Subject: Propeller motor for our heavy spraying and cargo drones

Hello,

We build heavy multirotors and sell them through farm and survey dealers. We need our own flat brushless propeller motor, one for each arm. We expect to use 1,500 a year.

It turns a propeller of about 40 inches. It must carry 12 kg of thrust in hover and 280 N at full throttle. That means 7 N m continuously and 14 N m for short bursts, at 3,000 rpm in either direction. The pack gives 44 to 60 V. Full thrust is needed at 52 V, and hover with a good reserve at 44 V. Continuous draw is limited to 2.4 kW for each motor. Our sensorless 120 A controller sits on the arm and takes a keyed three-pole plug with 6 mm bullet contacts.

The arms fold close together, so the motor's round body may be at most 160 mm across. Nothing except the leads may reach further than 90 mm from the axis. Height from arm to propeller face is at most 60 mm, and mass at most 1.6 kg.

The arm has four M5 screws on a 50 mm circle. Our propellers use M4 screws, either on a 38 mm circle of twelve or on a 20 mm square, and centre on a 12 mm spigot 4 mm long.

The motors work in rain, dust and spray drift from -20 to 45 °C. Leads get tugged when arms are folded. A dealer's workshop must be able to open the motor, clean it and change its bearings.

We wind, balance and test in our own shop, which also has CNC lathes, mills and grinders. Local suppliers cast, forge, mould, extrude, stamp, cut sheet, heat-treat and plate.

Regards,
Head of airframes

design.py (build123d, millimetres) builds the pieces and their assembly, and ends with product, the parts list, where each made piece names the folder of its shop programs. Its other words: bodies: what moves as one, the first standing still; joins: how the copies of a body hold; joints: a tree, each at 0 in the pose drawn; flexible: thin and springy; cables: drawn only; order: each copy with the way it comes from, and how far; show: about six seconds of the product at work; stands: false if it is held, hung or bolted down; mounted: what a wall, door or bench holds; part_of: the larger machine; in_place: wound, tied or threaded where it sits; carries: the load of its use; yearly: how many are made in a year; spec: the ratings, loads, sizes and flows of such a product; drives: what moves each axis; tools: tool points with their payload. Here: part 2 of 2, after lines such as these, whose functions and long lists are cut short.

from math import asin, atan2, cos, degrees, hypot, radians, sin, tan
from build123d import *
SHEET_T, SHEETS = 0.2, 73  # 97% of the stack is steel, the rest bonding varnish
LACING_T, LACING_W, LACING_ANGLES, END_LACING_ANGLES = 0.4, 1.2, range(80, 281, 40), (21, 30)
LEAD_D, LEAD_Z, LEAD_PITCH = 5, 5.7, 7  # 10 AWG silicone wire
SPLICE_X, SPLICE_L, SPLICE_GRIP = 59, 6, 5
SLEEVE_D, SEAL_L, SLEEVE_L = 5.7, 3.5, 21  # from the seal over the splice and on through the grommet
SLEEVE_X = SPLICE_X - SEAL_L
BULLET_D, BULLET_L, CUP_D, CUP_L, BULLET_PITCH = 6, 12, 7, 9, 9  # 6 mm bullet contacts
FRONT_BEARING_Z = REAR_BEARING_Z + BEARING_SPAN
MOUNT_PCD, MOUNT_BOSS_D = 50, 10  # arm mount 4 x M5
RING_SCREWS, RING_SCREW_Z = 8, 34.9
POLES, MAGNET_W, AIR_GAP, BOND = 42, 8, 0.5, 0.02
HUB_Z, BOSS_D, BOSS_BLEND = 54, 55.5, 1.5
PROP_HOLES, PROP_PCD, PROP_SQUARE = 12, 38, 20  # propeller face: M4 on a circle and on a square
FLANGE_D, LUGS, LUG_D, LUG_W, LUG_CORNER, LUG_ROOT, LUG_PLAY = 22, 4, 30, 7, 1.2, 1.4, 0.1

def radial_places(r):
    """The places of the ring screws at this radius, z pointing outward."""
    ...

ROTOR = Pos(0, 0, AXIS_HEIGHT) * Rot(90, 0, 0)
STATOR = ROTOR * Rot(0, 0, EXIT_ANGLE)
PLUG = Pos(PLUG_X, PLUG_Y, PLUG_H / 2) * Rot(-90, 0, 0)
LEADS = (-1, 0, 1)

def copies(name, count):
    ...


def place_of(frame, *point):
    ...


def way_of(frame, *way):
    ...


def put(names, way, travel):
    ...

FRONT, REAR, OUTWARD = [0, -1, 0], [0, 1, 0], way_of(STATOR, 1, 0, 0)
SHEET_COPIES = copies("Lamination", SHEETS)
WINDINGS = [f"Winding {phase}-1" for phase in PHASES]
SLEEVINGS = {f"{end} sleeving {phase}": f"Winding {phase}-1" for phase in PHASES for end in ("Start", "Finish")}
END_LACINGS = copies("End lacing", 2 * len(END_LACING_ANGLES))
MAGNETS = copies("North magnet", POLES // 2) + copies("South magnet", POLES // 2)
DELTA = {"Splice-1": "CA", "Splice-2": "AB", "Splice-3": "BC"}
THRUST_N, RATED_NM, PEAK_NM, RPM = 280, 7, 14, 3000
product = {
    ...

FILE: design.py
    "joins": [
        *[[a, b, "glue"] for a, b in zip(SHEET_COPIES, SHEET_COPIES[1:])],
        *[[sheet, "Base-1", "glue"] for sheet in (SHEET_COPIES[0], SHEET_COPIES[SHEETS // 2])],  # the whole bore is bonded
        *[["Slot insulation-1", sheet, "glue"] for sheet in (SHEET_COPIES[0], SHEET_COPIES[-1])],  # fused to every sheet
        ["Key pin-1", "Base-1", "glue"],
        *[[name, "Slot insulation-1", "glue"] for name in WINDINGS],  # the bond is baked dipping varnish
        *[[f"{name}-1", wire, "glue"] for name, wire in SLEEVINGS.items()],  # by the same varnish
        *[[name, "Finish sleeving A-1", "tie"] for name in END_LACINGS[:len(END_LACING_ANGLES)]],
        *[[name, "Start sleeving B-1", "tie"] for name in END_LACINGS[len(END_LACING_ANGLES):]],
        *[[name, "Winding A-1", "tie"] for name in copies("Lacing", len(LACING_ANGLES))],  # round the jumpers of all phases
        *[[name, f"Winding {phase}-1", "solder"] for name, phases in DELTA.items() for phase in phases],
        *[[a, b, "glue"] for a, b in zip(copies("Splice sleeve", 3), DELTA)],  # shrunk on, with its hot-melt lining
        *[[a, b, "glue"] for a, b in zip(copies("Splice seal", 3), copies("Splice sleeve", 3))],
        ["Bearing outer ring-2", "Base-1", "press"],  # with a retaining compound made for bearings that come out again
        ["Magnet ring-1", "Rotor cap-1", "glue"],
        *[[name, "Magnet ring-1", "glue"] for name in MAGNETS],
        ["Ring putty-1", "Magnet ring-1", "glue"],
        ["Cap putty-1", "Rotor cap-1", "glue"],
        # The glue on these threads is medium thread locker, which a key undoes
        ["Retainer-1", "Shaft-1", "glue"],
        *[[name, "Rotor cap-1", "glue"] for name in copies("Ring screw", RING_SCREWS) + copies("Flange screw", LUGS)],
        *[[name, "Base-1", "glue"] for name in copies("Clamp screw", 2)],
        *[[name, "Lead saddle-1", "glue"] for name in copies("Saddle screw", 2)],
    ],
    "joints": [{"name": "spin", "type": "hinge", "on": "stator", "moves": "rotor", "at": place_of(ROTOR, 0, 0, FRONT_BEARING_Z), "axis": FRONT}],
    "drives": [{"joint": "spin", "by": ["Winding A-1", "North magnet-1"], "rated": RATED_NM, "peak": PEAK_NM, "speed": RPM * 6, "brake": False}],
    "tools": [{"on": "Rotor cap-1", "at": place_of(ROTOR, 0, 0, HUB_Z), "payload_kg": 12}],  # the payload is the propeller's thrust in hover
    "carries": [{"on": ["Rotor cap-1"], "newtons": THRUST_N, "way": FRONT}],
    # Supply: one three-phase rail, 44 to 60 V, 46 A rms rated and 92 A rms at peak, from a sensorless 120 A controller on the drone's arm.
    # At 3,000 rpm the rated torque needs 43 V, and the peak torque, which a 40 inch propeller takes at its full 280 N, 50 V.
    # That propeller takes the rated torque at 2,120 rpm and 140 N; a pack run down to 44 V still gives 2,760 rpm and twice the hover thrust.
    # Motor: plug contacts 1 to 3 -> three 10 AWG leads -> splices 1 to 3 -> the corners C-A, A-B and B-C of the delta.
    # The motor has no brake, encoder or sensor; the controller brakes it, limits the current and cuts it off on loss of signal.
    "cables": [{"d": LEAD_D, "finish": "black rubber", "through": [
        ["stator", place_of(STATOR, SPLICE_X + SPLICE_L, k * LEAD_PITCH, LEAD_Z), OUTWARD],
        ["stator", place_of(STATOR, SLEEVE_X + SLEEVE_L, k * LEAD_PITCH, LEAD_Z), OUTWARD],
        ["stator", place_of(PLUG, k * BULLET_PITCH, 0, -LEAD_D), REAR],
        ["stator", place_of(PLUG, k * BULLET_PITCH, 0, 0), REAR]]} for k in LEADS],
    "order": [
        {"group": "wound core", "steps": [
            {"put": [SHEET_COPIES[0]]},
            *[put(sheet, FRONT, 3) for sheet in SHEET_COPIES[1:]],
            {"put": ["Slot insulation-1"], "in_place": "poured"},  # powder, drawn on by a charge and baked
            *[{"put": [name], "in_place": "wound"} for name in WINDINGS],
            *[{"put": [f"{name}-1"], "in_place": "threaded"} for name in SLEEVINGS],
            {"put": copies("Lacing", len(LACING_ANGLES)) + END_LACINGS, "in_place": "tied"},
            put(copies("Splice", 3), OUTWARD, 15),
            put(copies("Splice sleeve", 3), OUTWARD, 25),
            {"put": copies("Splice seal", 3), "in_place": "poured"},
            put("Grommet-1", OUTWARD, 15)]},
        {"group": "rotor", "steps": [
            {"put": ["Rotor cap-1"]},
            put("Magnet ring-1", REAR, 15),
            *[put(name, way_of(ROTOR * place, 0, 0, 1), 10) for name, place in zip(copies("Ring screw", RING_SCREWS), radial_places(0))],
            put(MAGNETS[:POLES // 2], REAR, 20),
            put(MAGNETS[POLES // 2:], REAR, 20),
            put("Shaft-1", FRONT, 50),
            put(copies("Flange screw", LUGS), FRONT, 12),
            {"put": ["Ring putty-1", "Cap putty-1"], "in_place": "poured"}]},  # pressed on at the balancing machine
        {"put": ["Base-1"]},
        put(["Bearing outer ring-2", "Bearing inner ring-2"], REAR, 25),  # by its outer ring, the bare base standing on its tube
        put("Bearing spacer-1", FRONT, 25),
        put("Shim-1", FRONT, 15),
        put("Wave spring-1", FRONT, 15),
        put(["Bearing outer ring-1", "Bearing inner ring-1"], FRONT, 15),
        put("@wound core", FRONT, 45),
        put("Key pin-1", FRONT, 25),
        put("Lead clamp-1", REAR, 10),
        put(copies("Clamp screw", 2), REAR, 10),
        put("Lead saddle-1", FRONT, 45),
        put(copies("Saddle screw", 2), REAR, 12),
        put("@rotor", FRONT, 45),  # lowered in a guided fixture against the pull of the magnets
        put("Retainer-1", REAR, 30),
        put(["Plug housing-1", *copies("Plug contact", 3)], REAR, 20),
    ],
    "show": [{"move": {"spin": 180}, "seconds": 1.5}, {"move": {"spin": 1440}, "seconds": 3, "steady": True}, {"move": {"spin": 1620}, "seconds": 1.5}],
    "stands": False,
    "mounted": ["Base-1"],
    "part_of": "multirotor drone",
    "spec": {
        "grams": 1380,
        "volts": 52,
        "watts": 2400,
        "mates": [["Base-1", f"PCD {MOUNT_PCD}"], ["Rotor cap-1", f"PCD {PROP_PCD}"]],
        "loads": [{"on": "Rotor cap-1", "newtons": THRUST_N, "way": FRONT, "at": place_of(ROTOR, PROP_PCD / 2, 0, HUB_Z)},
                  {"joint": "spin", "newton_metres": PEAK_NM}],
    },
}
